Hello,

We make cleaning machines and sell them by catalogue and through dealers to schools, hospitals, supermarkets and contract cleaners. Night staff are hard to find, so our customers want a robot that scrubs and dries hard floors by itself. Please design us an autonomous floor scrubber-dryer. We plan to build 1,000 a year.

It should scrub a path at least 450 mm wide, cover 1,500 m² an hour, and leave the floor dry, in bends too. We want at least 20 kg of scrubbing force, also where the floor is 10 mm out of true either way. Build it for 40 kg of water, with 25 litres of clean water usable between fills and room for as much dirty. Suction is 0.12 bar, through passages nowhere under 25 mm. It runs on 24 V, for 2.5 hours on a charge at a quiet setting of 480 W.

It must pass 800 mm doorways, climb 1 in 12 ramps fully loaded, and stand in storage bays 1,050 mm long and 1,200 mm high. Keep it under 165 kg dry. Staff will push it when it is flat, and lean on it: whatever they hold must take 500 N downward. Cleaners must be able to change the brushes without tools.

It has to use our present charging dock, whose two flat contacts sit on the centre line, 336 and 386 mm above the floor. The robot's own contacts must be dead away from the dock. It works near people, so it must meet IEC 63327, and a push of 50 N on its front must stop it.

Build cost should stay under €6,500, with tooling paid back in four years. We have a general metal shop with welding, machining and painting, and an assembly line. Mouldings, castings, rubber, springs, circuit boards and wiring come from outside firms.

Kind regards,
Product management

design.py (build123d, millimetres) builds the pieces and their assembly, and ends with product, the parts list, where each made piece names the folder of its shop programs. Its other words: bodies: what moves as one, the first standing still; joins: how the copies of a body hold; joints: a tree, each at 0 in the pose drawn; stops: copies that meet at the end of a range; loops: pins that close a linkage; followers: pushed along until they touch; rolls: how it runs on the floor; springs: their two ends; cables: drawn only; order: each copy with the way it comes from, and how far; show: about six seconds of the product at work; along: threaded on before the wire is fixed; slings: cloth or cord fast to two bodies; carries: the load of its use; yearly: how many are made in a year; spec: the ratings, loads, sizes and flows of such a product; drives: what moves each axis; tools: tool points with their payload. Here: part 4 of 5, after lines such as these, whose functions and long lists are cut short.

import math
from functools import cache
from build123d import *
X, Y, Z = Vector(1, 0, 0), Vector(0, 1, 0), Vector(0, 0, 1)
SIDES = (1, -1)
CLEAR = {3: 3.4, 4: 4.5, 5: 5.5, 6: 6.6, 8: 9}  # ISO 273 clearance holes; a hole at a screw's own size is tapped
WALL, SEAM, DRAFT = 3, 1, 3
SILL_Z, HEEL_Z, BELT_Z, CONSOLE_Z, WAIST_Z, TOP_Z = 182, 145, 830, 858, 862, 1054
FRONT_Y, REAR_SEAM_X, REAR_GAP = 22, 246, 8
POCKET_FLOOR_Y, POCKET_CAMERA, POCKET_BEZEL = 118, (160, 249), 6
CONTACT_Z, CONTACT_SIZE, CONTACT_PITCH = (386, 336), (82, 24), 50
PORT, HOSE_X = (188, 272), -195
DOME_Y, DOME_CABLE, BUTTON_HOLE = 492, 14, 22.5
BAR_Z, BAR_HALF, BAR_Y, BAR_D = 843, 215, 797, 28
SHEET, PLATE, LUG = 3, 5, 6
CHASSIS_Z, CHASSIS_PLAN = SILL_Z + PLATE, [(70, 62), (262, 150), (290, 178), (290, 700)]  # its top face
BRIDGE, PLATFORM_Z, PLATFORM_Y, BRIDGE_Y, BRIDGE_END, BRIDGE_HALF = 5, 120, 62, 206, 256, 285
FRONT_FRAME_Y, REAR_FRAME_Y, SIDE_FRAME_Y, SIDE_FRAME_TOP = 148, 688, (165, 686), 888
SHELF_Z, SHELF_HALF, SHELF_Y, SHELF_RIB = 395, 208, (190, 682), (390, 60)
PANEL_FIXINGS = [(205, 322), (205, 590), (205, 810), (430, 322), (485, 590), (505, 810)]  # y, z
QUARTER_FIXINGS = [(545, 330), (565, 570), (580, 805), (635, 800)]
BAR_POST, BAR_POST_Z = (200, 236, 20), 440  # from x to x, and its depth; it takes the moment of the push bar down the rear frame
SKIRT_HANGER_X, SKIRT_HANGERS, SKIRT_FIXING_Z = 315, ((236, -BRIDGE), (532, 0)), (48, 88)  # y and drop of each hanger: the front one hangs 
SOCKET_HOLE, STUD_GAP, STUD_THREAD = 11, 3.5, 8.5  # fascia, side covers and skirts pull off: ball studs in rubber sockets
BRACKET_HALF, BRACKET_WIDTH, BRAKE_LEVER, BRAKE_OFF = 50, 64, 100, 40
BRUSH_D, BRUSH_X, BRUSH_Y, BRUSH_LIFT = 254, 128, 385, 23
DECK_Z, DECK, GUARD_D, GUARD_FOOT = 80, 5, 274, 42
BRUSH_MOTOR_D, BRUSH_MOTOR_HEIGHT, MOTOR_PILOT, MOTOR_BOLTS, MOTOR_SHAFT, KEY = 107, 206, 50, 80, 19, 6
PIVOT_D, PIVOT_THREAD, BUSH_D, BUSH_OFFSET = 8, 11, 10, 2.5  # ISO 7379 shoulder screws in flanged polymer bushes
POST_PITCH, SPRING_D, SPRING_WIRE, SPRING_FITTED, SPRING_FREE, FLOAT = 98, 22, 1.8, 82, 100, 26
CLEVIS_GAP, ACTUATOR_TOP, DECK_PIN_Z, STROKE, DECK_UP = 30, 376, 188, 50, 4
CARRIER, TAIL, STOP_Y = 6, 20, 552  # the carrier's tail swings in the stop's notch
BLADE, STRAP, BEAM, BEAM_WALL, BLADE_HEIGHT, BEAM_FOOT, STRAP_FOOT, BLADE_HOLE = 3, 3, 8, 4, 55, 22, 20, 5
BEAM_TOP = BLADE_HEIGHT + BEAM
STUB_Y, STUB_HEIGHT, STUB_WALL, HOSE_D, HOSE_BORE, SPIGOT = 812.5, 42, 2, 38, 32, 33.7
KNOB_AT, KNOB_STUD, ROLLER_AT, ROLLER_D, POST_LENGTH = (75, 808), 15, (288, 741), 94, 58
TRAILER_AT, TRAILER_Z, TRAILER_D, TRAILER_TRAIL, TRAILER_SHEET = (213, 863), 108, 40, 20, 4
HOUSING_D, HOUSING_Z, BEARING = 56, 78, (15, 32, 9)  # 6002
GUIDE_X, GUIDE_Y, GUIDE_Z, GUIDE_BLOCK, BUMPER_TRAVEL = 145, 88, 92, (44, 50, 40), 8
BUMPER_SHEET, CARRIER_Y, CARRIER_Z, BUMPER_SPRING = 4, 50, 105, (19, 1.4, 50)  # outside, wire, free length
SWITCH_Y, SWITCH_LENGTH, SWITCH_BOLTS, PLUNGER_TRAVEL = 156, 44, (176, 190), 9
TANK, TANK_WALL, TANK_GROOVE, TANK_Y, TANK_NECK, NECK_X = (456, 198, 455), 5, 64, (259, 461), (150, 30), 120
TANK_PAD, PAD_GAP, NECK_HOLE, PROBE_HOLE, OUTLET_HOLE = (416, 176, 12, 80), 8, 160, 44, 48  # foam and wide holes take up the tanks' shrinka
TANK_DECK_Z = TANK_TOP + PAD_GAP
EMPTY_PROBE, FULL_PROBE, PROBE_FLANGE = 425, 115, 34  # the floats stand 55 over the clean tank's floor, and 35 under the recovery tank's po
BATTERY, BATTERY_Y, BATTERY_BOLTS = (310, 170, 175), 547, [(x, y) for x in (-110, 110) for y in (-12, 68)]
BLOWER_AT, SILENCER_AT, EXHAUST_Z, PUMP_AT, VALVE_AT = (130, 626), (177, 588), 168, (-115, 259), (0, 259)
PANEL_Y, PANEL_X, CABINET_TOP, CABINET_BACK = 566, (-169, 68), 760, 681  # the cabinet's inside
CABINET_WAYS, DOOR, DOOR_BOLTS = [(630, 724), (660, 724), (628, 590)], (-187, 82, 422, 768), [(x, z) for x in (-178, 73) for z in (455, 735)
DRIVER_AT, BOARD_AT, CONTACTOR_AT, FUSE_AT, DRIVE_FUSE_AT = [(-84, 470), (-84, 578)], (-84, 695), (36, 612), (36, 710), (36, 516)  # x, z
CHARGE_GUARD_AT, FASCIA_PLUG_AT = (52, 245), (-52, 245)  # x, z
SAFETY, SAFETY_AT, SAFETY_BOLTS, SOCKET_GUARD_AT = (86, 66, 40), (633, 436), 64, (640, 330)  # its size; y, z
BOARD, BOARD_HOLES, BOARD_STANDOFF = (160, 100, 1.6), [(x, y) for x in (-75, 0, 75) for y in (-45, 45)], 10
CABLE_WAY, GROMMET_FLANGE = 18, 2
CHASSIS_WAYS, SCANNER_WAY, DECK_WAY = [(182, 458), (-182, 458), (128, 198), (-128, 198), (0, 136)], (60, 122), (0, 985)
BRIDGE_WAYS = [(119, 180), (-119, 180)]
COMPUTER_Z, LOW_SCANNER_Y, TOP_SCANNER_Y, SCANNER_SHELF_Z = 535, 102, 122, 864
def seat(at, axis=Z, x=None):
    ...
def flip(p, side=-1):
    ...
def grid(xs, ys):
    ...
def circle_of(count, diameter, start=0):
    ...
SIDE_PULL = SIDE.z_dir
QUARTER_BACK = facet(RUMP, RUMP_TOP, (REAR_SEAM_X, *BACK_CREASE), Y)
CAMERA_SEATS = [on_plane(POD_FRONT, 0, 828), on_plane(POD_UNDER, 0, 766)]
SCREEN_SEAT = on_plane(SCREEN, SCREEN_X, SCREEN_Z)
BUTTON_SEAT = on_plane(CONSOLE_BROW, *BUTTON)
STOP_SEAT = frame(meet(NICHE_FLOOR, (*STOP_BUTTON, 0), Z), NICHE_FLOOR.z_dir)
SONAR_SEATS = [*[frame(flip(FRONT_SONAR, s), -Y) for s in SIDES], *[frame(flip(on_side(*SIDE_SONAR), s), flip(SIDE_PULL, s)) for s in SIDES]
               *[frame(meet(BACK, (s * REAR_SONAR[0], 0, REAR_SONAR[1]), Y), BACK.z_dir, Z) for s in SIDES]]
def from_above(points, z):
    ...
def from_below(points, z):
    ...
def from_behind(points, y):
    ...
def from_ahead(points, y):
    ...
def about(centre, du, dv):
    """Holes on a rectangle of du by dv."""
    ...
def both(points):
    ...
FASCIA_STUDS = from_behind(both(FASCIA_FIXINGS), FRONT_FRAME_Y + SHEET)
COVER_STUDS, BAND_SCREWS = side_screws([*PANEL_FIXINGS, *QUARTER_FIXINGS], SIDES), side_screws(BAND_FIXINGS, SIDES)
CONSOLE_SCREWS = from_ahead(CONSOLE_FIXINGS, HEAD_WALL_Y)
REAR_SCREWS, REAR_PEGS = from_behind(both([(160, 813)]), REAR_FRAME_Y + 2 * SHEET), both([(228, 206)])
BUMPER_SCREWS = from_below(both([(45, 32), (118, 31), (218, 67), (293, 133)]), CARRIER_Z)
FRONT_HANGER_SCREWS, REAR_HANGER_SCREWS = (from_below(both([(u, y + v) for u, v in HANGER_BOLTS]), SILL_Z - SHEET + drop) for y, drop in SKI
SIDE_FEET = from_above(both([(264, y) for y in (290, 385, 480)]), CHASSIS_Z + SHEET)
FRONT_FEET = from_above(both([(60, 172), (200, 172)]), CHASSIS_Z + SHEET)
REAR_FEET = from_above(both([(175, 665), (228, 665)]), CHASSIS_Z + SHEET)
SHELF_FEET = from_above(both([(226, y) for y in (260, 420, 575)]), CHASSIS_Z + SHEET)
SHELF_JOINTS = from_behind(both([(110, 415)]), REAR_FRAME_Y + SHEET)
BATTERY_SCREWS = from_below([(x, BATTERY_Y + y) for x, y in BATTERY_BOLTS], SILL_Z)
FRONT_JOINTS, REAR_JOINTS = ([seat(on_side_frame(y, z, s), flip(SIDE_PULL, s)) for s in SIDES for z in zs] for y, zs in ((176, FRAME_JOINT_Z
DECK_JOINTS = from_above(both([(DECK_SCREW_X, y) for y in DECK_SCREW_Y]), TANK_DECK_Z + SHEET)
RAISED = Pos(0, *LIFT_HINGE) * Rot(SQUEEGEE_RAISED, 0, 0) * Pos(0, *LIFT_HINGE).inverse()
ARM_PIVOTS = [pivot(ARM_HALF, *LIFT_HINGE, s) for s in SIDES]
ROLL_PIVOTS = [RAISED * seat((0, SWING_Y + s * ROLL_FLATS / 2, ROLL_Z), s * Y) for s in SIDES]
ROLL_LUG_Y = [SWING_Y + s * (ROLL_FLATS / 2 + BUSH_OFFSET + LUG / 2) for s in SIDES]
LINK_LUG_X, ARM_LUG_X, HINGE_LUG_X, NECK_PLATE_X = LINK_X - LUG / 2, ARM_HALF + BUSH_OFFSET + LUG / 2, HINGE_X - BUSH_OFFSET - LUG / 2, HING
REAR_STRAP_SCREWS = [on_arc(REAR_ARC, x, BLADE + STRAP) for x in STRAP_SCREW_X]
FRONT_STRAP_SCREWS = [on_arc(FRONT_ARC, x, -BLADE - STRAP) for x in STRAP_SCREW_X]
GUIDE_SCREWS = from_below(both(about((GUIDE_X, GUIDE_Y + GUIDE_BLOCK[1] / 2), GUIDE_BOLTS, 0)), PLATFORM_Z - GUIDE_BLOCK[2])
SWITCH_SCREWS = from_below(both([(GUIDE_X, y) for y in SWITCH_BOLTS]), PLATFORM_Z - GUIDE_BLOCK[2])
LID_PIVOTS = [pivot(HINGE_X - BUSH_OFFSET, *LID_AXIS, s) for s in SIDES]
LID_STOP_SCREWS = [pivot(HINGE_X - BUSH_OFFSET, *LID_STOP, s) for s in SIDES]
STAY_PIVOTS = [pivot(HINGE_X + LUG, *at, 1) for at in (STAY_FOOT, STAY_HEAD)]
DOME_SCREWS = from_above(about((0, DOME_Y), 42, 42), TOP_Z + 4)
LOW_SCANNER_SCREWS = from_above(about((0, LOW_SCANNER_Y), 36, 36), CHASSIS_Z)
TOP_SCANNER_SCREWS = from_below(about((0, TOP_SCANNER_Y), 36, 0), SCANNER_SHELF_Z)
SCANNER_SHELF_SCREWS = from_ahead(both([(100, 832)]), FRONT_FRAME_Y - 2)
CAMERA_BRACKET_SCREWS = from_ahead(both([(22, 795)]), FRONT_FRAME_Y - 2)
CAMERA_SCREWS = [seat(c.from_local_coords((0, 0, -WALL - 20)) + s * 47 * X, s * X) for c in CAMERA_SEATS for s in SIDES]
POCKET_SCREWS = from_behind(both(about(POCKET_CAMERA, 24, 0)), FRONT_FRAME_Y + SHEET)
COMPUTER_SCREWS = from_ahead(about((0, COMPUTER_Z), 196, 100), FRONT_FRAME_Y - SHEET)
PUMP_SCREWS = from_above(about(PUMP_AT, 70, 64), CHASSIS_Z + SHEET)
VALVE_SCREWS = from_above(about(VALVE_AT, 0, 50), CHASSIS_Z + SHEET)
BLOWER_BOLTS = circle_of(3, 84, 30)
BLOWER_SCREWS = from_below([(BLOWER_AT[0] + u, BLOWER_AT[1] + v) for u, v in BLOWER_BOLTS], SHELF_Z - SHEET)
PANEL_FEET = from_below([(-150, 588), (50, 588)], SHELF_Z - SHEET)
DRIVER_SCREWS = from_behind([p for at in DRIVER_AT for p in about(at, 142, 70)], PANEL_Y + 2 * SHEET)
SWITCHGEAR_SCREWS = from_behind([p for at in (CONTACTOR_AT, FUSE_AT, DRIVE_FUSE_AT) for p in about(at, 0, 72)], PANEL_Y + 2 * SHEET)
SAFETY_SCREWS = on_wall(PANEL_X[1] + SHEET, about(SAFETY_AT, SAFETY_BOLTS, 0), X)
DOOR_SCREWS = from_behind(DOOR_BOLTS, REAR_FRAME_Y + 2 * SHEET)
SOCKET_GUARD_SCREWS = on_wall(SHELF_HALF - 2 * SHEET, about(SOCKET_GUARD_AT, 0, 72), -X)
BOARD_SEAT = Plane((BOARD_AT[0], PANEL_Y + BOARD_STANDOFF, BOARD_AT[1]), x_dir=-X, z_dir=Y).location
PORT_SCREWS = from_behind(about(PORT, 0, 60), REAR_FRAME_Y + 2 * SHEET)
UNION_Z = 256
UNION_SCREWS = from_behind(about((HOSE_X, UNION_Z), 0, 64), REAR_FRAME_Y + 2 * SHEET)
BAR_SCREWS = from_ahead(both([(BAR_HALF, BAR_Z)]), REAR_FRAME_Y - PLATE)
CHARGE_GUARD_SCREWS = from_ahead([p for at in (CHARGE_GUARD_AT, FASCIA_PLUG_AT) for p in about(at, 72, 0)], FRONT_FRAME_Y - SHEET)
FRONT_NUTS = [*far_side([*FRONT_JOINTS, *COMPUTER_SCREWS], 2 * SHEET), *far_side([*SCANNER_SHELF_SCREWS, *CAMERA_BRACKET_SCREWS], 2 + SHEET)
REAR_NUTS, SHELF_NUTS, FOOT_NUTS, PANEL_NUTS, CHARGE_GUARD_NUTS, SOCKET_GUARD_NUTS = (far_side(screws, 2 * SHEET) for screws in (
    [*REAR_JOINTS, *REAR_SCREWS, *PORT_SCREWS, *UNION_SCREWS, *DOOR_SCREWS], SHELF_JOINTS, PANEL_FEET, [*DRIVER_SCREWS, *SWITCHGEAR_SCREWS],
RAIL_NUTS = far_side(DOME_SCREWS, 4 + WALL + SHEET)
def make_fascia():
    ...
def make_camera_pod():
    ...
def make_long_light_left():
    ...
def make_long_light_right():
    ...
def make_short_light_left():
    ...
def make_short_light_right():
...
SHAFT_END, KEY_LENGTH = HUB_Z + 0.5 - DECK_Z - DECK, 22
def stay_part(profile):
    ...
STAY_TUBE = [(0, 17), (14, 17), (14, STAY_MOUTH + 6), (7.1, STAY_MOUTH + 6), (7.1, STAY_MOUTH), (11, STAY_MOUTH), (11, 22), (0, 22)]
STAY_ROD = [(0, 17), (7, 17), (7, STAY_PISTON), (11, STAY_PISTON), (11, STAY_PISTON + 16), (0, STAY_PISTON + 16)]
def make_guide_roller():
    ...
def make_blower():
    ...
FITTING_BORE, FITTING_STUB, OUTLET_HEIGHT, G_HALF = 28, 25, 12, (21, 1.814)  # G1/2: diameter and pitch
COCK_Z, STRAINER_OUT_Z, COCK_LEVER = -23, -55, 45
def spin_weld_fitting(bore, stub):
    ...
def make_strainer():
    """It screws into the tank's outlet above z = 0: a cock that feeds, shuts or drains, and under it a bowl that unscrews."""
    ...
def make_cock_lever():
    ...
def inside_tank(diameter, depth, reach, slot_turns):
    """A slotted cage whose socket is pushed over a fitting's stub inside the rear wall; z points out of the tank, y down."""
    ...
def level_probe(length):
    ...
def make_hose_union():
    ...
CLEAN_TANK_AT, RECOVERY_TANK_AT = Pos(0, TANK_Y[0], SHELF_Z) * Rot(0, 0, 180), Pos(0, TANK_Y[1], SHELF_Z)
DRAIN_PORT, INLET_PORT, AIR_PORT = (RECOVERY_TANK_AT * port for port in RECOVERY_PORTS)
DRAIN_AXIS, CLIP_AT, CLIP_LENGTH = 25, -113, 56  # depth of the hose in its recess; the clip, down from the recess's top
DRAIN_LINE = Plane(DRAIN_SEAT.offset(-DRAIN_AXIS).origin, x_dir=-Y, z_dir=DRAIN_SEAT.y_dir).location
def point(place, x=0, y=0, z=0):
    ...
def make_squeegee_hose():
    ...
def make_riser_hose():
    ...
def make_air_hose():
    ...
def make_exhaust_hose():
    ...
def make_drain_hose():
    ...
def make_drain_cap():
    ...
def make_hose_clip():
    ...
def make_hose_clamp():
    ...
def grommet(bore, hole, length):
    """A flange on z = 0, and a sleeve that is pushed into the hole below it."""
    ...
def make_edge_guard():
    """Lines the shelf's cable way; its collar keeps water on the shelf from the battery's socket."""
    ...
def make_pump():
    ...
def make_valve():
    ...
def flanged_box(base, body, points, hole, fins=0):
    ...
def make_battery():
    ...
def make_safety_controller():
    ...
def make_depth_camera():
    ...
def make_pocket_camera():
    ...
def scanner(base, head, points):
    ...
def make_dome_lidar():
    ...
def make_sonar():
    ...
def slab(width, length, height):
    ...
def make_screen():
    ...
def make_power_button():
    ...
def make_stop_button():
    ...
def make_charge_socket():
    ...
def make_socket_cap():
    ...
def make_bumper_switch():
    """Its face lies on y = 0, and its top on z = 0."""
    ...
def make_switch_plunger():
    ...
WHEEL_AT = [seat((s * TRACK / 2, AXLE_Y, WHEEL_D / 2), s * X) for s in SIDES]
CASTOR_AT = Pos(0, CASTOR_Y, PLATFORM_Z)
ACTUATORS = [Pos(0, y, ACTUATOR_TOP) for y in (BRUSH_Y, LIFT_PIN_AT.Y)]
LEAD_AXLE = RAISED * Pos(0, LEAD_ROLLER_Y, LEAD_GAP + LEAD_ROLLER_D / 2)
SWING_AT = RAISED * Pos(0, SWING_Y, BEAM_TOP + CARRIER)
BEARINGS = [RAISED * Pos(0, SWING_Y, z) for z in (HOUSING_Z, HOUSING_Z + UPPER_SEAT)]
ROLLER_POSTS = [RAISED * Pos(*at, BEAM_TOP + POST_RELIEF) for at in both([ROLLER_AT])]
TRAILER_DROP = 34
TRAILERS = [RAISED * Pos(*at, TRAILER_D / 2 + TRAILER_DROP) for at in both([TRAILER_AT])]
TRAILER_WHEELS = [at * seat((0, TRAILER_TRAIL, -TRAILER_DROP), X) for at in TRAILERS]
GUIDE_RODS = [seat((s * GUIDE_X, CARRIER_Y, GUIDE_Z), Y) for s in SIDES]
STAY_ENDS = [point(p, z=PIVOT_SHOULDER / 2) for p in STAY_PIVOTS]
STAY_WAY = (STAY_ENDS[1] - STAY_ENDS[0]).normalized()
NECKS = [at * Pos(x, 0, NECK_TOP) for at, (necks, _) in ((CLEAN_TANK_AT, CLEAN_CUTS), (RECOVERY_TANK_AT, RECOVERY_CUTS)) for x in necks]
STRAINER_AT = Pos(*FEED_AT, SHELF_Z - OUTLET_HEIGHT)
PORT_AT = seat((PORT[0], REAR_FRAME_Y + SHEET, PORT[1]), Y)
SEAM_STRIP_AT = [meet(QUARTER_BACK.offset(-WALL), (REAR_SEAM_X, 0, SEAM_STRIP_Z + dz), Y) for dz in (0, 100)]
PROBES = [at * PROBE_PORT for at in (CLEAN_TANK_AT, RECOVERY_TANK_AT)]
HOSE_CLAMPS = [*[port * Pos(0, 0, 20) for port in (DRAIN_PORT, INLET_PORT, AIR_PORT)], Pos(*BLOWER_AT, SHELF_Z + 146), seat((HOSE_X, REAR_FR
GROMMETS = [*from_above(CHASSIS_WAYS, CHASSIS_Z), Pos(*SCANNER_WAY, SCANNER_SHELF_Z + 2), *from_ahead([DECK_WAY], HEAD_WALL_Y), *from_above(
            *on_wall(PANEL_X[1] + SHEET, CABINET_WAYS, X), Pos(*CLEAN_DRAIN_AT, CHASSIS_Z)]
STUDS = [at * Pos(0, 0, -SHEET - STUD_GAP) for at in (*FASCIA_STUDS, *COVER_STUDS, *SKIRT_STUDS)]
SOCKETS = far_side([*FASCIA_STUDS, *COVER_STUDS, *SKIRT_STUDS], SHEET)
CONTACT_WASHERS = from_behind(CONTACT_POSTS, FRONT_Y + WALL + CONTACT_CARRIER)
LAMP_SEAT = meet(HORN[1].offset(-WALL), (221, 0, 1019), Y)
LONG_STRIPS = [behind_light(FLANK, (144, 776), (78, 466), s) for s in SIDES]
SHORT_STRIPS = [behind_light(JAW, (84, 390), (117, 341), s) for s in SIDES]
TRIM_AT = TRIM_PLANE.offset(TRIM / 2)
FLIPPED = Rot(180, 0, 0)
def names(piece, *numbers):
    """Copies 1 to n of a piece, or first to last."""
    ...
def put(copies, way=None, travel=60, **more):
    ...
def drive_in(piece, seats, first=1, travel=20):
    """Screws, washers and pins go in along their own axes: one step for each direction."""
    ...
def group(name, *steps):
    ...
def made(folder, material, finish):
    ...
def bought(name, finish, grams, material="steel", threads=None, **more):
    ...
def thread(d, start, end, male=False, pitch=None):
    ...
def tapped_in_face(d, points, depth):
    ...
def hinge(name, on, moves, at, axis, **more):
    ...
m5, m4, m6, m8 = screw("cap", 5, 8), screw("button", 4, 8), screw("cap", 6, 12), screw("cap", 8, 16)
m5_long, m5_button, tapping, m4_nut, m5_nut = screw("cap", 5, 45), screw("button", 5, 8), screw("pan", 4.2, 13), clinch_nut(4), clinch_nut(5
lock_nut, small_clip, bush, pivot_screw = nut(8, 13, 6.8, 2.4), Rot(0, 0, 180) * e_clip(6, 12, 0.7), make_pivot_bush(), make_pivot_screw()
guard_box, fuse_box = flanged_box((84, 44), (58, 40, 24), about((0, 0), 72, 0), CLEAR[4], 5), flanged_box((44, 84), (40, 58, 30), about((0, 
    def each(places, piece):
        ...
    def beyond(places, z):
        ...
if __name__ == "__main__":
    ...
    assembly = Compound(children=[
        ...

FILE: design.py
        # squeegee
        RAISED * make_lift_arm(),  # Lift arm-1
        RAISED * make_swing_stop(),  # Swing stop-1
        *each(ARM_PIVOTS, bush),  # Arm bush
        *each(ARM_PIVOTS, pivot_screw),  # Arm screw
        BEARINGS[0] * make_swing_housing(),  # Swing housing-1
        *each([RAISED * Pos(0, y) for y in ROLL_LUG_Y], make_roll_lug()),  # Roll lug
        *each(ROLL_PIVOTS, bush),  # Roll bush
        *each(ROLL_PIVOTS, pivot_screw),  # Roll screw
        *each(BEARINGS, make_outer_ring()),  # Swing bearing outer ring
        *each(BEARINGS, ring(BEARING[0], 20.4, BEARING[2])),  # Swing bearing inner ring
        SWING_AT * make_swing_shaft(),  # Swing shaft-1
        SWING_AT * FLIPPED * Pos(0, 0, CARRIER) * m8,  # Shaft screw-1
        RAISED * make_squeegee_carrier(),  # Squeegee carrier-1
        RAISED * make_lead_fork(),  # Lead fork-1
        LEAD_AXLE * seat((0.5 - CLEVIS_GAP / 2, 0, 0), X) * make_lead_roller(),  # Lead roller-1
        RAISED * make_beam_top(),  # Beam top-1
        RAISED * make_beam_rear_wall(),  # Beam rear wall-1
        RAISED * make_beam_front_wall(),  # Beam front wall-1
        RAISED * Pos(0, STUB_Y, BEAM_TOP) * make_suction_stub(),  # Suction stub-1
        *each([RAISED * Pos(s * TRAILER_AT[0], 0) for s in SIDES], make_trailer_bracket()),  # Trailer bracket
        RAISED * make_rear_blade(),  # Rear blade-1
        RAISED * make_front_blade(),  # Front blade-1
        RAISED * make_rear_strap(),  # Rear strap-1
        RAISED * make_front_strap(),  # Front strap-1
        *each([RAISED * s for s in (*REAR_STRAP_SCREWS, *FRONT_STRAP_SCREWS)], countersunk_screw(4, 10)),  # Strap screw
        *each([RAISED * s for s in from_above(both([KNOB_AT]), BEAM_TOP + CARRIER)], star_knob(True)),  # Beam knob
        *each(ROLLER_POSTS, make_roller_post()),  # Roller post
        *each(beyond(ROLLER_POSTS, -POST_RELIEF), ring(8.4, 24, 2)),  # Roller washer
        *each(beyond(ROLLER_POSTS, 0.1), make_guide_roller()),  # Guide roller
        *each(beyond(ROLLER_POSTS, POST_GROOVE[0] + 0.05), e_clip(8, 16, 1)),  # Roller clip
        *each(TRAILERS, castor_stem(8, 74, 22)),  # Trailer stem
        *each(TRAILERS, castor_fork(24, 18, TRAILER_TRAIL, TRAILER_DROP, 6)),  # Trailer fork
        *each(TRAILER_WHEELS, tyre(6.1, TRAILER_D, 18, 4)),  # Trailer wheel
        *each([RAISED * s for s in from_below(both([TRAILER_AT]), TRAILER_Z)], nut(8, 13, 6.8)),  # Trailer nut
        *each([RAISED * s for s in from_above(both([TRAILER_AT]), TRAILER_Z + TRAILER_SHEET)], star_knob(False)),  # Trailer knob
        # bumper and skirts
        Location() * make_bumper(),  # Bumper-1
        Location() * make_bumper_carrier(),  # Bumper carrier-1
        *each(BUMPER_SCREWS, tapping),  # Bumper screw
        *each(GUIDE_RODS, make_guide_rod()),  # Guide rod
        *each([at * FLIPPED * Pos(0, 0, BUMPER_SHEET) for at in GUIDE_RODS], m6),  # Rod screw
        *each(GUIDE_RODS, make_bumper_spring()),  # Bumper spring
        *each(from_above(both([(GUIDE_X, GUIDE_Y + GUIDE_BLOCK[1] / 2)]), PLATFORM_Z), make_guide_block()),  # Guide block
        *each(from_above(both([(GUIDE_X, SWITCH_Y)]), PLATFORM_Z), make_bumper_switch()),  # Bumper switch
        *each(from_behind(both([(GUIDE_X, GUIDE_Z)]), SWITCH_Y), make_switch_plunger()),  # Switch plunger
        *each([*GUIDE_SCREWS, *SWITCH_SCREWS], m5_long),  # Guide screw
        Location() * make_skirt_left(),  # Left skirt-1
        Location() * make_skirt_right(),  # Right skirt-1
        *each([Pos(0, y, drop) * Rot(0, 0, turn) for turn in (0, 180) for y, drop in SKIRT_HANGERS], make_skirt_hanger()),  # Skirt hanger
        *each([*FRONT_HANGER_SCREWS, *REAR_HANGER_SCREWS], m5),  # Hanger screw
        # frame
        Location() * make_side_frame_left(),  # Left side frame-1
        Location() * make_side_frame_right(),  # Right side frame-1
        *each([Location(), Pos(0, 0, 2 * TANK_DECK_Z - PLATE) * Rot(0, 180, 0)], make_deck_ledge()),  # Deck ledge
        Location() * make_front_frame(),  # Front frame-1
        Location() * make_rear_frame(),  # Rear frame-1
        *each([Location(), Pos(0, 0, BAR_POST_Z + CONSOLE_Z - 1) * Rot(0, 180, 0)], make_bar_post()),  # Bar post
        Location() * make_tank_shelf(),  # Tank shelf-1
        Pos(0, sum(TANK_Y) / 2, SHELF_Z) * make_shelf_rib(),  # Shelf rib-1
        Location() * make_cable_tray(),  # Cable tray-1
        Pos(0, 0, SHELF_Z) * make_edge_guard(),  # Edge guard-1
        *each([at * Pos(0, 0, SHELF_Z - SHEET - ACTUATOR_TOP) * FLIPPED for at in ACTUATORS], make_actuator_clevis()),  # Actuator clevis
        Location() * make_tank_deck(),  # Tank deck-1
        *each([*SHELF_FEET, *SIDE_FEET, *FRONT_FEET, *REAR_FEET], m5),  # Foot screw
        *each([*FRONT_JOINTS, *REAR_JOINTS, *SHELF_JOINTS], m5),  # Frame screw
        *each(FRONT_NUTS, m5_nut),  # Front frame nut
        *each(REAR_NUTS, m5_nut),  # Rear frame nut
        *each(SHELF_NUTS, m5_nut),  # Shelf nut
        *each(DECK_JOINTS, m5),  # Deck screw
        Location() * make_push_bar(),  # Push bar-1
        *each(from_behind(both([(BAR_HALF, BAR_Z)]), REAR_FRAME_Y + SHEET), make_bar_plug()),  # Bar plug
        *each(BAR_SCREWS, screw("cap", 8, 20)),  # Bar screw
        # water and air
        CLEAN_TANK_AT * make_clean_tank(),  # Clean tank-1
        RECOVERY_TANK_AT * make_recovery_tank(),  # Recovery tank-1
        *each([INLET_PORT, AIR_PORT], spin_weld_fitting(FITTING_BORE, FITTING_STUB)),  # Tank fitting
        DRAIN_PORT * spin_weld_fitting(TANK_PORT, 0),  # Drain fitting-1
        CLEAN_TANK_AT * FEED_PORT * ring(G_HALF[0], 46, OUTLET_HEIGHT),  # Tank outlet-1

        STRAINER_AT * make_strainer(),  # Strainer-1
        STRAINER_AT * Pos(0, 0, COCK_Z) * make_cock_lever(),  # Cock lever-1
        INLET_PORT * inside_tank(96, 170, 66, 6),  # Debris basket-1
        AIR_PORT * inside_tank(56, 130, 55, 3),  # Float valve-1
        PROBES[0] * level_probe(EMPTY_PROBE),  # Level probe-1
        PROBES[1] * level_probe(FULL_PROBE),  # Full probe-1
        *each(PROBES, grommet(18, TANK_PORT, 10)),  # Probe grommet
        *each(beyond(PROBES, PAD_GAP - TANK_PAD[2]), make_tank_pad()),  # Tank pad
        *each(beyond(NECKS, GASKET_GAP - GASKET), make_cap_gasket()),  # Cap gasket
        *each(beyond(NECKS, GASKET_GAP), make_tank_cap()),  # Tank cap
        Pos(*BLOWER_AT, SHELF_Z) * make_blower(),  # Blower-1
        *each(BLOWER_SCREWS, screw("cap", 5, 10)),  # Blower screw
        Pos(*PUMP_AT, CHASSIS_Z) * make_pump(),  # Pump-1
        Pos(*VALVE_AT, CHASSIS_Z) * make_valve(),  # Solenoid valve-1
        *each([*PUMP_SCREWS, *VALVE_SCREWS], m5),  # Pump screw
        seat((HOSE_X, REAR_FRAME_Y + SHEET, UNION_Z), Y) * make_hose_union(),  # Hose union-1
        PORT_AT * make_charge_socket(),  # Charging socket-1
        PORT_AT * make_socket_cap(),  # Socket cap-1
        *each([*UNION_SCREWS, *PORT_SCREWS], m5),  # Union screw
        Location() * make_squeegee_hose(),  # Squeegee hose-1
        Location() * make_riser_hose(),  # Riser hose-1
        Location() * make_air_hose(),  # Air hose-1
        Location() * make_exhaust_hose(),  # Exhaust hose-1
        Location() * make_drain_hose(),  # Drain hose-1
        *each(HOSE_CLAMPS, make_hose_clamp()),  # Hose clamp
        DRAIN_LINE * make_drain_cap(),  # Drain cap-1
        DRAIN_LINE * Pos(0, 0, CLIP_AT) * make_hose_clip(),  # Hose clip-1
        # electrics
        Pos(0, BATTERY_Y, CHASSIS_Z) * make_battery(),  # Battery-1
        *each(BATTERY_SCREWS, screw("cap", 6, 16)),  # Battery screw
        from_ahead([CHARGE_GUARD_AT], FRONT_FRAME_Y)[0] * guard_box,  # Charge guard-1
        from_ahead([FASCIA_PLUG_AT], FRONT_FRAME_Y)[0] * flanged_box((84, 44), (58, 40, 24), about((0, 0), 72, 0), CLEAR[4]),  # Fascia plug-1
        seat((SHELF_HALF - SHEET, *SOCKET_GUARD_AT), -X, Z) * guard_box,  # Socket guard-1
        *each([*CHARGE_GUARD_SCREWS, *SOCKET_GUARD_SCREWS], m4),  # Charge guard screw
        *each(CHARGE_GUARD_NUTS, m4_nut),  # Charge guard nut
        *each(SOCKET_GUARD_NUTS, m4_nut),  # Socket guard nut
        *each(GROMMETS, grommet(13, CABLE_WAY, PLATE)),  # Cable grommet
        Location() * make_electronics_panel(),  # Electronics panel-1
        *each(PANEL_FEET, m5),  # Panel screw
        *each(FOOT_NUTS, m5_nut),  # Panel foot nut
        Location() * make_cabinet_door(),  # Cabinet door-1
        *each(DOOR_SCREWS, m5_button),  # Door screw
        *each(from_behind(DRIVER_AT, PANEL_Y + SHEET), flanged_box((152, 97), (130, 97, 31), about((0, 0), 142, 70), CLEAR[4], 9)),  # Motor driver
        from_behind([CONTACTOR_AT], PANEL_Y + SHEET)[0] * flanged_box((44, 84), (44, 56, 50), about((0, 0), 0, 72), CLEAR[4]),  # Contactor-1
        from_behind([FUSE_AT], PANEL_Y + SHEET)[0] * fuse_box,  # Fuse block-1
        from_behind([DRIVE_FUSE_AT], PANEL_Y + SHEET)[0] * fuse_box,  # Drive fuse block-1
        seat((PANEL_X[1], *SAFETY_AT), -X) * make_safety_controller(),  # Safety controller-1
        *each([*DRIVER_SCREWS, *SWITCHGEAR_SCREWS, *SAFETY_SCREWS], m4),  # Driver screw
        *each(PANEL_NUTS, m4_nut),  # Panel nut
        *each([BOARD_SEAT * Pos(*at, -BOARD_STANDOFF) for at in BOARD_HOLES], ring(3, 4.2, BOARD_STANDOFF)),  # Board standoff
        BOARD_SEAT * make_control_board(),  # Control board-1
        *each([BOARD_SEAT * Pos(*at, BOARD[2]) for at in BOARD_HOLES], screw("button", 3, 6)),  # Board screw
        seat((0, FRONT_FRAME_Y, COMPUTER_Z), -Y) * flanged_box((210, 130), (180, 130, 52), about((0, 0), 196, 100), CLEAR[5], 13),  # Computer-1
        *each(COMPUTER_SCREWS, m5),  # Computer screw
        Location() * make_scanner_shelf(),  # Scanner shelf-1
        Location() * make_camera_bracket(),  # Camera bracket-1
        *each([*SCANNER_SHELF_SCREWS, *CAMERA_BRACKET_SCREWS], m5),  # Bracket screw
        Pos(0, TOP_SCANNER_Y, SCANNER_SHELF_Z + 2) * scanner(18, 24, about((0, 0), 36, 0)),  # Upper lidar-1
        Pos(0, LOW_SCANNER_Y, SILL_Z) * FLIPPED * scanner(14, 32, about((0, 0), 36, 36)),  # Lower lidar-1
        *each(LOW_SCANNER_SCREWS, screw("button", 4, 10)),  # Lidar screw
        *each([c.offset(-WALL - 0.3).location for c in CAMERA_SEATS], make_depth_camera()),  # Depth camera
        *each(from_ahead(both([POCKET_CAMERA]), FRONT_FRAME_Y), make_pocket_camera()),  # Corner camera
        *each([*TOP_SCANNER_SCREWS, *CAMERA_SCREWS, *POCKET_SCREWS], m4),  # Sensor screw
        *each([s.location for s in SONAR_SEATS], make_sonar()),  # Sonar
        # covers
        Location() * make_fascia(),  # Fascia-1
        Location() * make_camera_pod(),  # Camera pod-1
        Location() * make_front_flap(),  # Front flap-1
        Location() * make_long_light_left(),  # Left long light guide-1
        Location() * make_long_light_right(),  # Right long light guide-1
        Location() * make_short_light_left(),  # Left short light guide-1
        Location() * make_short_light_right(),  # Right short light guide-1
        *each(LONG_STRIPS, slab(310, 6, 1.5)),  # Long LED strip
        *each(SHORT_STRIPS, slab(55, 6, 1.5)),  # Short LED strip
        Location() * make_pocket_left(),  # Left pocket-1
        Location() * make_pocket_right(),  # Right pocket-1
        *each([TRIM_AT.location, seat(flip(TRIM_AT.origin), -flip(TRIM_AT.z_dir), flip(TRIM_AT.x_dir))], make_corner_trim()),  # Corner trim
        seat((0, FRONT_Y, CONTACT_Z[0]), Y) * make_upper_contact(),  # Upper dock contact-1
        seat((0, FRONT_Y, CONTACT_Z[1]), Y) * make_lower_contact(),  # Lower dock contact-1
        Location() * make_contact_carrier(),  # Contact carrier-1
        *each(CONTACT_WASHERS, ring(4.3, 12, 1)),  # Contact washer
        *each(beyond(CONTACT_WASHERS, 1), m4),  # Contact screw
        seat((0, FRONT_Y - CONTACT_HEAD, CONTACT_Z[0]), Y) * turned(stepped((9.9, 18))),  # Dock beacon receiver-1
        Location() * make_side_panel_left(),  # Left side panel-1
        Location() * make_side_panel_right(),  # Right side panel-1
        Location() * make_quarter_left(),  # Left quarter panel-1
        Location() * make_quarter_right(),  # Right quarter panel-1
        *each([seat(flip(SEAM_STRIP_AT[0], s), -flip(QUARTER_BACK.z_dir, s), SEAM_STRIP_AT[1] - SEAM_STRIP_AT[0]) for s in SIDES], make_seam_strip()),  # Seam strip
        Location() * make_band_left(),  # Left band-1
        Location() * make_band_right(),  # Right band-1
        *each(BAND_SCREWS, tapping),  # Band screw
        *each(STUDS, make_ball_stud()),  # Ball stud
        *each(SOCKETS, grommet(5, SOCKET_HOLE, SHEET + 1)),  # Stud socket
        Location() * make_rear_panel(),  # Rear panel-1
        *each(REAR_SCREWS, m5_button),  # Rear screw
        Location() * make_console(),  # Console-1
        Location() * make_lid_seal(),  # Lid seal-1
        Location() * make_lamp_left(),  # Left lamp lens-1
        Location() * make_lamp_right(),  # Right lamp lens-1
        *each([seat(flip(LAMP_SEAT, s), HORN[1].z_dir) for s in SIDES], slab(18, 12, 4)),  # Lamp LED
        SCREEN_SEAT.offset(-WALL).location * make_screen(),  # Touch screen-1
        BUTTON_SEAT.location * make_power_button(),  # Power button-1
        STOP_SEAT.location * make_stop_button(),  # Emergency stop button-1
        *each([s.offset(-WALL).location * FLIPPED for s in (BUTTON_SEAT, STOP_SEAT)], nut(22, 25, 4)),  # Button nut
        *each(CONSOLE_SCREWS, tapping),  # Console screw
        # lid
        *each([Pos(s * HINGE_LUG_X, 0) for s in SIDES], make_hinge_lug()),  # Hinge lug
        Pos(NECK_PLATE_X, 0) * make_stay_lug(),  # Stay lug-1
        *each([Pos(s * NECK_PLATE_X, 0) for s in SIDES], make_gooseneck()),  # Gooseneck
        Location() * make_lid_rail(),  # Lid rail-1
        *each(LID_PIVOTS, bush),  # Lid bush
        *each([*LID_PIVOTS, *STAY_PIVOTS], pivot_screw),  # Lid screw
        *each(LID_STOP_SCREWS, m5),  # Lid stop screw
        seat(STAY_ENDS[0], STAY_WAY, X) * stay_part(STAY_TUBE),  # Stay tube-1
        seat(STAY_ENDS[1], -STAY_WAY, X) * stay_part(STAY_ROD),  # Stay rod-1
        Location() * make_lid(),  # Lid-1
        Pos(0, DOME_Y, TOP_Z) * make_dome_lidar(),  # Dome lidar-1
        *each(DOME_SCREWS, screw("button", 4, 12)),  # Dome screw
        *each(RAIL_NUTS, m4_nut),  # Rail nut
    ])

STEEL, STAINLESS, TURNED, BLACK, GREY, DARK = "mild steel S235", "stainless steel 304", "stainless steel 303", "black paint", "#858688 paint", "#2e2f31 plastic"
CYAN, GRAPHITE, ALUMINIUM = "#2fe6ee plastic", "#55565a paint", "aluminium 6061-T6"
HUB_MOTOR = "hub motor 5.5 inch, brushless 24 V 200 W, 10 N m, with encoder, 12 N m brake with hand release, and polyurethane tyre"
GEARMOTOR = "geared motor, brushless 24 V 150 W, 11:1, 270 rpm"
BRUSH = "disc brush 10 inch, polypropylene bristles, hexagon socket, steel catch ring"
ACTUATOR = "linear actuator 24 V 750 N, 50 stroke, self-locking, with potentiometer and end switches"
CASTOR, CORNER_CASTOR, TRAILER = "twin-wheel plate castor 100, 120 kg", "stem castor 75, M10", "stem castor 40, M8"
STAY, PIVOT_SCREW = "telescopic friction lid stay 140 to 200, 300 N", "shoulder screw ISO 7379 8 x 10 M6, stainless, thread lock"
STRAINER, LIMIT_SWITCH = "bowl strainer 80 mesh with three-way stop and drain cock, G1/2 to push-in 8", "plunger limit switch 24 V, IP67, two positively opening NC contacts, opens after 2 of 9 travel"
SWING_UP, SWING_BACK = point(RAISED, z=1) - RAISED.position, point(RAISED, y=1) - RAISED.position
DECK_WORK = BRUSH_LIFT + FLOAT / 2  # at work the crosshead stands halfway down its posts: the deck follows 13 each way, and the ram has 10 more for wear
UP, DOWN, AHEAD, BEHIND = Z, -Z, -Y, Y
SIDE_NAMES = {"left": 1, "right": -1}


def standard(spec, *pieces):
    return {piece: {"bought": spec, "finish": "stainless steel"} for piece in pieces}


def both_sides(piece, folder, material, finish):
    return {f"{side.capitalize()} {piece}": made(f"{folder}_{side}", material, finish) for side in SIDE_NAMES}


def all_of(material, finish, *pieces):
    return {piece: made(piece.lower().replace(" ", "_"), material, finish) for piece in pieces}


def welds(base, *copies):
    return [[copy, base, "weld"] for copy in copies]


def bonded(base, *copies):
    return [[copy, base, "glue"] for copy in copies]


def pressed(base, piece, places):
    return [[copy, base, "press"] for copy in names(piece, len(places))]


STUD_HOMES = [  # each stud's cover, and the sheet that holds its socket
    *[("Fascia", "Front frame-1")] * len(FASCIA_STUDS),
    *[(f"{side} {panel} panel", f"{side} side frame-1") for side in ("Left", "Right") for panel, fixings in (("side", PANEL_FIXINGS), ("quarter", QUARTER_FIXINGS)) for _ in fixings],
    *[(f"{side} skirt", f"Skirt hanger-{k}") for side, hangers in (("Left", (1, 2)), ("Right", (3, 4))) for k in hangers for _ in SKIRT_FIXING_Z]]


def for_cover(cover, piece="Stud socket", places=SOCKETS):
    own = [k for k, (home, _) in enumerate(STUD_HOMES) if home == cover]
    return drive_in(piece, [places[k] for k in own], own[0] + 1)


def snap_on(cover, way, *fittings):
    """A cover takes its studs and fittings on the bench, and is pushed home from outside."""
    return [group(cover.lower(), put(f"{cover}-1"), *for_cover(cover, "Ball stud", STUDS), *fittings), put(f"@{cover.lower()}", way, 200)]


def side_wall(k, side):
    """A side frame takes its band on the bench, and is screwed to the cross walls from outside."""
    s, name = SIDE_NAMES[side], side.capitalize()
    out = flip(SIDE_PULL, s)
    return [group(f"{side} wall", put(f"{name} side frame-1"), put(f"Deck ledge-{k + 1}", -s * X), *for_cover(f"{name} side panel"), *for_cover(f"{name} quarter panel"),
                  put(f"{name} band-1", out, 200), put(names("Band screw", 3 * k + 1, 3 * k + 3), -out, 20)),
            put(f"@{side} wall", out, 200), put([*names("Frame screw", 3 * k + 1, 3 * k + 3), *names("Frame screw", 2 * k + 7, 2 * k + 8)], out, 20)]


WIRE, RED, TUBE = "black rubber", "red plastic", "blue plastic"

product = {
    "name": "Autonomous floor scrubber-dryer robot",
    "yearly": 1000,
    "pieces": {
        **all_of(STEEL, BLACK, "Chassis plate", "Castor bridge", "Gusset", "Link lug", "Arm lug", "Wheel bracket", "Axle cap", "Deck plate", "Deck lug", "Lift link", "Crosshead", "Lift arm", "Swing stop",
                 "Bumper carrier", "Skirt hanger", "Front frame", "Rear frame", "Tank shelf", "Shelf rib", "Actuator clevis", "Tank deck", "Push bar", "Bar plug", "Scanner shelf", "Camera bracket",
                 "Deck ledge", "Hinge lug", "Stay lug", "Gooseneck", "Lid rail", "Rear leg", "Roll lug", "Bar post", "Cable tray"),
        **both_sides("side frame", "side_frame", STEEL, BLACK),
        **all_of(STAINLESS, GRAPHITE, "Squeegee carrier", "Lead fork", "Beam rear wall", "Beam front wall", "Suction stub", "Trailer bracket", "Rear strap", "Front strap"),
        **all_of(TURNED, "stainless steel", "Spring post", "Guide rod", "Swing shaft", "Short pin", "Long pin"),
        **all_of(STAINLESS, "stainless steel", "Deck spring", "Bumper spring"),
        **all_of(ALUMINIUM, "aluminium", "Brush hub"), **all_of(ALUMINIUM, "black anodised aluminium", "Axle block", "Swing housing"),
        **all_of("aluminium 5052-H32", "aluminium", "Electronics panel", "Cabinet door"),
        **all_of("acetal (POM)", "black plastic", "Lead roller", "Pin spacer", "Guide block", "Contact carrier"),
        **all_of("rubber NR", "#c8453f rubber", "Rear blade", "Front blade"),
        **all_of("rubber EPDM", "black rubber", "Lid seal", "Seam strip"), **all_of("foam", "black rubber", "Cap gasket", "Tank pad"),
        **all_of("HDPE", "#3a3b3d plastic", "Clean tank", "Recovery tank"),
        **all_of("ABS", GREY, "Fascia", "Camera pod", "Front flap", "Rear panel", "Console", "Lid", "Bumper"),
        **all_of("ABS", DARK, "Corner trim", "Splash guard", "Tank cap"),
        **both_sides("side panel", "side_panel", "ABS", GREY), **both_sides("quarter panel", "quarter", "ABS", GREY), **both_sides("skirt", "skirt", "ABS", GREY),
        **both_sides("band", "band", "ABS", DARK), **both_sides("pocket", "pocket", "ABS", "black plastic"),
        **both_sides("long light guide", "long_light", "PC", CYAN), **both_sides("short light guide", "short_light", "PC", CYAN), **both_sides("lamp lens", "lamp", "PC", CYAN),
        "Upper dock contact": made("upper_contact", "brass C360", "nickel"), "Lower dock contact": made("lower_contact", "brass C360", "nickel"),
        "Roller post": {**made("roller_post", TURNED, "stainless steel"), "threads": [thread(8, (0, 0, -POST_RELIEF), (0, 0, POST_TIP), True)]},
        "Beam top": {**made("beam_top", STAINLESS, GRAPHITE), "threads": [thread(8, (*at, BLADE_HEIGHT), (*at, BEAM_TOP)) for at in both([KNOB_AT, ROLLER_AT])]},
        "Control board": made("control_board", "FR4", "green plastic"),
        **standard("ISO4762 M5x8 thread lock", "Hanger screw", "Foot screw", "Frame screw", "Deck screw", "Pump screw", "Union screw", "Panel screw", "Computer screw", "Bracket screw", "Lid stop screw"),
        # screws that touch ABS carry a nylon patch, since liquid thread lock cracks it
        **standard("ISO4762 M5x10 thread lock", "Blower screw"), **standard("ISO4762 M6x16 nylon patch", "Battery screw"), **standard("ISO7380 M8x16 thread lock", "Hub screw"),
        **standard("CLINCH M5", "Front frame nut", "Rear frame nut", "Shelf nut", "Panel foot nut"), **standard("CLINCH M4", "Panel nut", "Rail nut", "Charge guard nut", "Socket guard nut"), **standard("ISO4035 M6", "Pivot nut"),
        "Strap screw": {"bought": "ISO10642 M4x10 stainless", "finish": "blackened steel"},
        **standard("ISO7380 M5x8 nylon patch", "Guard screw"), **standard("ISO7380 M5x8", "Rear screw", "Door screw"), **standard("ISO4762 M5x45 thread lock", "Guide screw"),
        **standard("ISO7380 M4x8", "Driver screw", "Sensor screw", "Contact screw", "Charge guard screw"), **standard("ISO7380 M4x10", "Lidar screw"), **standard("ISO7380 M4x12", "Dome screw"), **standard("ISO7380 M3x6", "Board screw"),
        **standard("ISO4762 M6x12 thread lock", "Post screw", "End screw", "Rod screw"), **standard("ISO7380 M6x12 thread lock", "Motor screw"),
        **standard("ISO4762 M8x16 thread lock", "Shaft screw"), **standard("ISO4762 M8x20 thread lock", "Bar screw"), **standard("ISO4762 M8x65", "Axle screw"), **standard("ISO4017 M8x20", "Castor bolt"),
        **standard("ISO7040 M8", "Axle nut", "Castor nut"), **standard("ISO7040 M10", "Corner castor nut"), **standard("ISO4032 M8", "Trailer nut"),
        **standard("TAPPING 4.2x13", "Bumper screw", "Band screw", "Console screw"),
        "Ball stud": bought("ball stud 6.4 with tapping thread 4.2", "stainless steel", 3, STAINLESS, [thread(4.2, (0, 0, 0), (0, 0, -STUD_THREAD), True, -1.4)]),
        "Stud socket": bought("push-in grommet for a ball stud 6.4, 40 N", "black rubber", 0.7, "rubber EPDM"),
        **standard("DIN6799 6", "Pin clip"), **standard("DIN6799 8", "Roller clip"), **standard(f"STANDOFF M3x{BOARD_STANDOFF}", "Board standoff"),
        **standard("BEARING 6002", "Swing bearing outer ring", "Swing bearing inner ring"),
        "Pull clip": bought("retaining clip for a groove of 6, with finger ring", "stainless steel", 1, STAINLESS, flexible=True),
        "Brush magnet": {"bought": "MAGNET 15x5"},
        **{name: bought(f"large washer ISO 7093 M{d}", "stainless steel", grams, STAINLESS) for name, d, grams in (("Hub washer", 8, 6), ("Roller washer", 8, 6), ("End washer", 6, 3), ("Contact washer", 4, 1))},
        **{name: bought(PIVOT_SCREW, "stainless steel", 10, STAINLESS, [thread(6, (0, 0, 0), (0, 0, -PIVOT_THREAD), True)]) for name in ("Link screw", "Arm screw", "Roll screw", "Lid screw")},
        **{name: bought("flanged polymer plain bearing 8 x 10 x 8", "#3c3c3c plastic", 1, "PA6") for name in ("Link bush", "Arm bush", "Roll bush", "Lid bush")},
        "Key": bought("parallel key DIN 6885 A 6 x 6 x 22", "steel", 6),
        "Hub motor stator": bought(HUB_MOTOR, "steel", 1900), "Hub motor rotor": bought(HUB_MOTOR, "#3a3b3d paint", 1300, "aluminium"), "Tyre": bought(HUB_MOTOR, "black rubber", 260, "TPU"),
        "Brake lever": bought(HUB_MOTOR, "zinc steel", 55),
        "Castor plate": bought(CASTOR, "zinc steel", 350), "Castor fork": bought(CASTOR, "zinc steel", 450), "Castor wheel": bought(CASTOR, "black rubber", 280, "TPU"),
        "Corner castor stem": bought(CORNER_CASTOR, "zinc steel", 70, threads=[thread(10, (0, 0, 0), (0, 0, 17), True)]),
        "Corner castor fork": bought(CORNER_CASTOR, "black paint", 150), "Corner castor wheel": bought(CORNER_CASTOR, "black rubber", 150, "TPU"),
        "Trailer stem": bought(TRAILER, "blackened steel", 45, STAINLESS, [thread(8, (0, 0, 0), (0, 0, 74), True)]),
        "Trailer fork": bought(TRAILER, "black paint", 45, STAINLESS), "Trailer wheel": bought(TRAILER, "black plastic", 24, "TPU"),
        "Beam knob": bought(f"star knob 40 with stud M8 x {KNOB_STUD}", "black plastic", 30, "PA6", [thread(8, (0, 0, 0), (0, 0, -KNOB_STUD), True)]),
        "Trailer knob": bought("star knob 40, tapped through M8", "black plastic", 22, "PA6", [thread(8, (0, 0, 0), (0, 0, 24))]),
        "Guide roller": bought("wall guide roller 94 x 28, plain bore 12", "#3a3b3d plastic", 160, "PA6"),
        "Brush motor": bought(GEARMOTOR, "#26272a paint", 5200, threads=tapped_in_face(6, circle_of(4, MOTOR_BOLTS, 45), 12)),
        "Brush motor shaft": bought(GEARMOTOR, "steel", 230, threads=[thread(8, (0, 0, SHAFT_END), (0, 0, SHAFT_END + 19))]),
        "Brush": bought(BRUSH, "#7a2420 plastic", 910, "PP"), "Brush catch ring": bought(BRUSH, "zinc steel", 38),
        "Lift actuator": bought(ACTUATOR, "aluminium", 850, "aluminium"), "Lift actuator rod": bought(ACTUATOR, "chrome", 170),
        "Stay tube": bought(STAY, "black paint", 70), "Stay rod": bought(STAY, "chrome", 35),
        "Water nozzle": bought("nozzle M10 to push-in 8, with check valve and 1.2 orifice", "brass", 22, "brass", [thread(10, (0, 0, 0), (0, 0, -DECK - 4), True)]),
        "Tank fitting": bought("spin-weld through fitting for hose 32", "black plastic", 22, "HDPE"), "Drain fitting": bought("spin-weld fitting for hose 32", "black plastic", 18, "HDPE"),
        "Tank outlet": bought("spin-weld boss G1/2", "black plastic", 15, "HDPE", [thread(G_HALF[0], (0, 0, 0), (0, 0, OUTLET_HEIGHT), False, G_HALF[1])]),
        "Strainer": bought(STRAINER, "black plastic", 110, "PP", [thread(G_HALF[0], (0, 0, 0), (0, 0, 11), True, G_HALF[1])]), "Cock lever": bought(STRAINER, "blue plastic", 4, "PP"),
        "Debris basket": bought("push-on strainer basket 96 x 170", "yellow plastic", 100, "PP"), "Float valve": bought("push-on ball float shut-off cage", "white plastic", 60, "PP"),
        "Level probe": bought(f"float level switch {EMPTY_PROBE}", "white plastic", 70, "PP"), "Full probe": bought(f"float level switch {FULL_PROBE}", "white plastic", 35, "PP"),
        "Probe grommet": bought(f"push-in tank grommet 18 for a hole of {TANK_PORT}", "black rubber", 4, "rubber EPDM"),
        "Cable grommet": bought("push-in grommet 13 for a hole of 18", "black rubber", 1, "rubber EPDM"), "Edge guard": bought("push-in oblong grommet for a hole of 120 x 52", "black rubber", 22, "rubber EPDM"),
        "Hose clamp": bought("worm-drive hose clamp DIN 3017 32-50", "stainless steel", 20, STAINLESS),
        "Blower": bought("bypass vacuum blower, brushless 24 V 300 W, with driver and exhaust silencer", "#26272a paint", 2200, "aluminium", tapped_in_face(5, BLOWER_BOLTS, 8)),
        "Pump": bought("diaphragm metering pump 24 V 15 W, 1.5 l/min, 3 bar, push-in 8", "black plastic", 520, "PP"), "Solenoid valve": bought("solenoid valve 24 V 5 W, normally shut, two outlets, push-in 8", "black plastic", 160, "PP"),
        "Hose union": bought("flanged hose union 32", "black plastic", 45, "PP"),
        **{name: bought("corrugated suction hose 32 x 38 with cuffs", "black rubber", grams, "TPE", flexible=True) for name, grams in (("Squeegee hose", 210), ("Drain hose", 300))},
        **{name: bought("spiral suction hose 32 x 38, cut to length, bend radius 40", "black rubber", grams, "TPE", flexible=True) for name, grams in (("Riser hose", 220), ("Air hose", 100), ("Exhaust hose", 70))},
        "Drain cap": bought("drain hose cap with tether", "black rubber", 45, "TPE"), "Hose clip": bought("self-adhesive pipe clip 34", "#9a9b9d plastic", 18, "PA6"),
        "Battery": bought("LiFePO4 battery 24 V 50 Ah with 100 A protection board, on/off input, thermistor and CAN", "#23405f plastic", 13500, "ABS", tapped_in_face(6, BATTERY_BOLTS, 14)),
        "Charge guard": bought("ideal diode module 24 V 60 A with 63 A fuse", "black paint", 110, "aluminium"), "Socket guard": bought("ideal diode module 24 V 60 A with 30 A fuse", "black paint", 110, "aluminium"),
        "Fascia plug": bought("keyed panel plug and socket, 2 x 60 A and 12 signal poles", "black plastic", 70, "PA6"),
        "Safety controller": bought("safety controller 24 V 3 W, PL d, four two-channel inputs, safe outputs, CAN", "yellow plastic", 220, "PC", tapped_in_face(4, about((0, 0), SAFETY_BOLTS, 0), 8)),

        "Motor driver": bought("two-channel brushless servo driver 24 V 2 x 15 A, 30 A peak, CAN, brake outputs, safe torque off", "black paint", 430, "aluminium"),
        "Contactor": bought("DC contactor 24 V 150 A with precharge and mirror contact", "black plastic", 360, "PA6"),
        "Fuse block": bought("fuse block with 100 A main fuse and branch fuses 7.5, 7.5 and 2 A", "black plastic", 140, "PA6"),
        "Drive fuse block": bought("fuse block with branch fuses 40, 30, 20 and 7.5 A", "black plastic", 120, "PA6"),
        "Computer": bought("fanless navigation computer 24 V 35 W with IMU and radio", "black paint", 1500, "aluminium"),
        "Upper lidar": bought("2D lidar 12 V 3 W", "black plastic", 150, "PC", tapped_in_face(4, about((0, 0), 36, 0), 9)),
        "Lower lidar": bought("2D safety lidar 12 V 3 W", "black plastic", 150, "PC", tapped_in_face(4, about((0, 0), 36, 36), 9)),
        "Dome lidar": bought("3D lidar 12 V 6.5 W", "blackened steel", 110, "aluminium"),
        "Depth camera": bought("stereo depth camera, USB 5 V 2 W", "#1b1c1e paint", 75, "aluminium", [thread(4, (s * 45, 0, -19.7), (s * 36, 0, -19.7)) for s in SIDES]),
        "Corner camera": bought("wide-angle camera, USB 5 V 1 W", "blackened steel", 50, "aluminium", tapped_in_face(4, about((0, 0), 24, 0), 8)),
        "Sonar": bought("ultrasonic ranger 5 V, self-adhesive bezel", "#6f7072 plastic", 16, "ABS"),
        "Bumper switch": bought(LIMIT_SWITCH, "black plastic", 50, "PA6"), "Switch plunger": bought(LIMIT_SWITCH, "stainless steel", 5, STAINLESS),
        "Dock beacon receiver": bought("infrared receiver 5 V", "black plastic", 2, "PC"),
        "Charging socket": bought("charging socket 30 A", "black plastic", 70, "PA6"), "Socket cap": bought("push-in cap for the charging socket", "black rubber", 8, "TPE"),
        "Long LED strip": bought("LED strip 24 V 2 W", "white plastic", 5, "FR4"), "Short LED strip": bought("LED strip 24 V 0.5 W", "white plastic", 1, "FR4"), "Lamp LED": bought("LED module 24 V 0.7 W", "white plastic", 3, "FR4"),
        "Touch screen": bought("touch screen 10.1 inch 12 V 6 W", "#15181b plastic", 650, "ABS"),
        "Power button": bought("lit latching push button 22, 24 V", "stainless steel", 35, STAINLESS, [thread(22, (0, 0, 0), (0, 0, -14), True, 1)]),
        "Emergency stop button": bought("emergency stop button 22, two NC contacts, 24 V 6 A", "#e2493b plastic", 55, "PA6", [thread(22, (0, 0, 0), (0, 0, -14), True, 1)]),
        "Button nut": bought("panel nut M22 x 1", "black plastic", 2, "PA6", [thread(22, (0, 0, 0), (0, 0, 4), False, 1)]),
    },
    "bodies": {
        "frame": ["Chassis plate-1"],
        **{f"{side} wheel": [f"Hub motor rotor-{k}", f"Tyre-{k}"] for k, side in enumerate(SIDE_NAMES, 1)},
        "castor fork": ["Castor fork-1"], "castor wheels": names("Castor wheel", 2),
        **{f"{side} {name.lower()}": [f"{name}-{k}"] for k, side in enumerate(SIDE_NAMES, 1) for name in ("Corner castor fork", "Corner castor wheel", "Guide roller", "Trailer fork", "Trailer wheel", "Brake lever", "Switch plunger")},
        **{f"{side} {height} link": [f"Lift link-{k}", f"Link bush-{k}", f"Link bush-{k + 4}"] for k, (side, height) in enumerate(grid(SIDE_NAMES, ("lower", "upper")), 1)},
        "deck": ["Deck plate-1", *names("Deck lug", 2), *names("Link screw", 5, 8), *names("Pivot nut", 5, 8), "Splash guard-1", *names("Guard screw", 6), *names("Brush motor", 2), *names("Motor screw", 8), *names("Water nozzle", 2),
                 *names("Spring post", 2), *names("Post screw", 2), *names("Deck spring", 2), *names("End washer", 2), *names("End screw", 2)],
        **{f"{side} brush": [*[f"{name}-{k}" for name in ("Brush motor shaft", "Key", "Brush hub", "Hub washer", "Hub screw", "Brush", "Brush catch ring")], *names("Brush magnet", 3 * k - 2, 3 * k)] for k, side in enumerate(SIDE_NAMES, 1)},
        "crosshead": ["Crosshead-1", "Short pin-3", "Pin clip-2"],
        "deck actuator": ["Lift actuator-1"], "deck ram": ["Lift actuator rod-1"], "squeegee actuator": ["Lift actuator-2"], "squeegee ram": ["Lift actuator rod-2"],
        "lift arm": ["Lift arm-1", "Swing stop-1", *names("Arm screw", 2), *names("Pivot nut", 13, 14), *names("Roll lug", 2), *names("Roll bush", 2)],
        "swing housing": ["Swing housing-1", *names("Roll screw", 2), *names("Swing bearing outer ring", 2)],
        "lift pin": ["Long pin-1", "Pull clip-2", *names("Pin spacer", 2)],
        "squeegee": [*[f"{name}-1" for name in ("Squeegee carrier", "Swing shaft", "Shaft screw", "Lead fork", "Beam top", "Beam rear wall", "Beam front wall", "Suction stub", "Rear blade", "Front blade", "Rear strap", "Front strap")],
                     *[copy for name in ("Swing bearing inner ring", "Trailer bracket", "Beam knob", "Roller post", "Roller washer", "Roller clip", "Trailer stem", "Trailer nut", "Trailer knob") for copy in names(name, 2)],
                     *names("Strap screw", 10), "End washer-5", "End screw-5", "Short pin-4", "Pin clip-3"],
        "lead roller": ["Lead roller-1"],
        "bumper": ["Bumper-1", "Bumper carrier-1", *names("Bumper screw", len(BUMPER_SCREWS)), *names("Guide rod", 2), *names("Rod screw", 2), *names("End washer", 3, 4), *names("End screw", 3, 4)],
        "lid": ["Lid-1", "Lid rail-1", *names("Gooseneck", 2), *names("Lid bush", 2), "Lid screw-4", "Pivot nut-12", "Dome lidar-1", *names("Dome screw", 4), *names("Rail nut", 4)],
        "stay tube": ["Stay tube-1"], "stay rod": ["Stay rod-1"], "cock lever": ["Cock lever-1"],
        **{f"cap {k}": [f"Tank cap-{k}", f"Cap gasket-{k}"] for k in range(1, len(NECKS) + 1)},
    },
    "joins": [
        # MIG fillet welds on steel, TIG on stainless; the tank fittings are spin-welded
        *welds("Chassis plate-1", "Castor bridge-1", *names("Arm lug", 2), *names("Wheel bracket", 2), *names("Rear leg", 2)), *welds("Castor bridge-1", *names("Gusset", 2), *names("Link lug", 2)),
        *welds("Deck plate-1", *names("Deck lug", 2)), *welds("Tank shelf-1", "Shelf rib-1", "Cable tray-1", *names("Actuator clevis", 2)), *welds("Lift arm-1", "Swing stop-1", *names("Roll lug", 2)),
        *welds("Push bar-1", *names("Bar plug", 2)), *welds("Rear frame-1", *names("Bar post", 2)),
        *welds("Left side frame-1", "Deck ledge-1"), *welds("Right side frame-1", "Deck ledge-2"), *welds("Tank deck-1", *names("Hinge lug", 2), "Stay lug-1"), *welds("Lid rail-1", *names("Gooseneck", 2)), *welds("Squeegee carrier-1", "Lead fork-1"),
        *welds("Beam top-1", "Beam rear wall-1", "Beam front wall-1", "Suction stub-1", *names("Trailer bracket", 2)),
        *welds("Recovery tank-1", *names("Tank fitting", 2), "Drain fitting-1"), *welds("Clean tank-1", "Tank outlet-1"),
        *[[f"Link bush-{k}", f"Lift link-{(k - 1) % 4 + 1}", "press"] for k in range(1, 9)],
        *[[f"{bush_name}-{k}", f"{seat_name}-{k}", "press"] for k in (1, 2) for bush_name, seat_name in (("Arm bush", "Arm lug"), ("Roll bush", "Roll lug"), ("Lid bush", "Gooseneck"))],
        *[[f"Swing bearing {name} ring-{k}", base, "press"] for k in (1, 2) for name, base in (("outer", "Swing housing-1"), ("inner", "Swing shaft-1"))],
        *pressed("Electronics panel-1", "Board standoff", BOARD_HOLES), *pressed("Electronics panel-1", "Panel nut", PANEL_NUTS),
        *pressed("Electronics panel-1", "Panel foot nut", FOOT_NUTS), *pressed("Lid rail-1", "Rail nut", RAIL_NUTS),
        *pressed("Front frame-1", "Front frame nut", FRONT_NUTS), *pressed("Front frame-1", "Charge guard nut", CHARGE_GUARD_NUTS),
        *pressed("Rear frame-1", "Rear frame nut", REAR_NUTS), *pressed("Tank shelf-1", "Shelf nut", SHELF_NUTS), *pressed("Tank shelf-1", "Socket guard nut", SOCKET_GUARD_NUTS),
        *[join for k, (_, sheet) in enumerate(STUD_HOMES, 1) for join in ([f"Stud socket-{k}", sheet, "press"], [f"Ball stud-{k}", f"Stud socket-{k}", "snap"])],
        *[join for k in range(1, 7) for join in ([f"Brush magnet-{k}", f"Brush hub-{(k + 2) // 3}", "glue"], [f"Brush magnet-{k}", f"Brush catch ring-{(k + 2) // 3}", "magnet"])],
        *[[f"{a}-{k}", f"{b}-{n}", "press"] for a, k, b, n in (("Probe grommet", 1, "Clean tank", 1), ("Probe grommet", 2, "Recovery tank", 1), ("Level probe", 1, "Probe grommet", 1), ("Full probe", 1, "Probe grommet", 2),
                                                               ("Debris basket", 1, "Tank fitting", 1), ("Float valve", 1, "Tank fitting", 2), ("Edge guard", 1, "Tank shelf", 1), ("Socket cap", 1, "Charging socket", 1))],
        *[[f"Cable grommet-{k}", f"{wall}-1", "press"]
          for k, wall in enumerate([*["Chassis plate"] * len(CHASSIS_WAYS), "Scanner shelf", "Tank deck", *["Castor bridge"] * len(BRIDGE_WAYS), *["Electronics panel"] * len(CABINET_WAYS), "Chassis plate"], 1)],
        *[[f"Hose clamp-{k}", f"{name} hose-1", "clamp"] for k, name in enumerate(("Drain", "Riser", "Air", "Air", "Riser", "Exhaust"), 1)],
        *[[f"{a}-1", b, "press"] for a, b in (("Riser hose", "Hose union-1"), ("Riser hose", "Tank fitting-1"), ("Air hose", "Blower-1"), ("Air hose", "Tank fitting-2"), ("Drain hose", "Drain fitting-1"),
                                              ("Exhaust hose", "Blower-1"), ("Drain cap", "Drain hose-1"), ("Squeegee hose", "Hose union-1"))],  # the squeegee hose's other cuff grips the stub in the same way
        ["Drain hose-1", "Hose clip-1", "clamp"],
        *bonded("Fascia-1", "Camera pod-1", "Front flap-1", *names("Corner trim", 2), *names("Sonar", 2), *[f"{side} {name}-1" for side in ("Left", "Right") for name in ("long light guide", "short light guide", "pocket")]),
        *[[f"{length} LED strip-{k}", f"{side} {length.lower()} light guide-1", "glue"] for k, side in enumerate(("Left", "Right"), 1) for length in ("Long", "Short")],
        *bonded("Left side panel-1", "Sonar-3"), *bonded("Right side panel-1", "Sonar-4"), *bonded("Rear panel-1", "Sonar-5", "Sonar-6"), *bonded("Left quarter panel-1", "Hose clip-1", "Seam strip-1"),
        *bonded("Right quarter panel-1", "Seam strip-2"), *bonded("Tank deck-1", *names("Tank pad", 2)),
        *bonded("Console-1", "Lid seal-1", "Left lamp lens-1", "Right lamp lens-1", "Touch screen-1"), *bonded("Left lamp lens-1", "Lamp LED-1"), *bonded("Right lamp lens-1", "Lamp LED-2"),
        *bonded("Lid-1", "Lid rail-1"), *bonded("Upper dock contact-1", "Dock beacon receiver-1"), *[[f"Cap gasket-{k}", f"Tank cap-{k}", "glue"] for k in range(1, len(NECKS) + 1)],
    ],
    "joints": [
        *[hinge(f"{side} wheel", "frame", f"{side} wheel", at.position, X) for side, at in zip(SIDE_NAMES, WHEEL_AT)],
        *[hinge(f"{side} brake release", "frame", f"{side} brake lever", point(at, z=-101), X, range=[0, BRAKE_OFF], holds_by=[f"Brake lever-{k}", f"Hub motor stator-{k}"])
          for k, (side, at) in enumerate(zip(SIDE_NAMES, WHEEL_AT), 1)],
        hinge("castor swivel", "frame", "castor fork", point(CASTOR_AT, z=-13), Z),
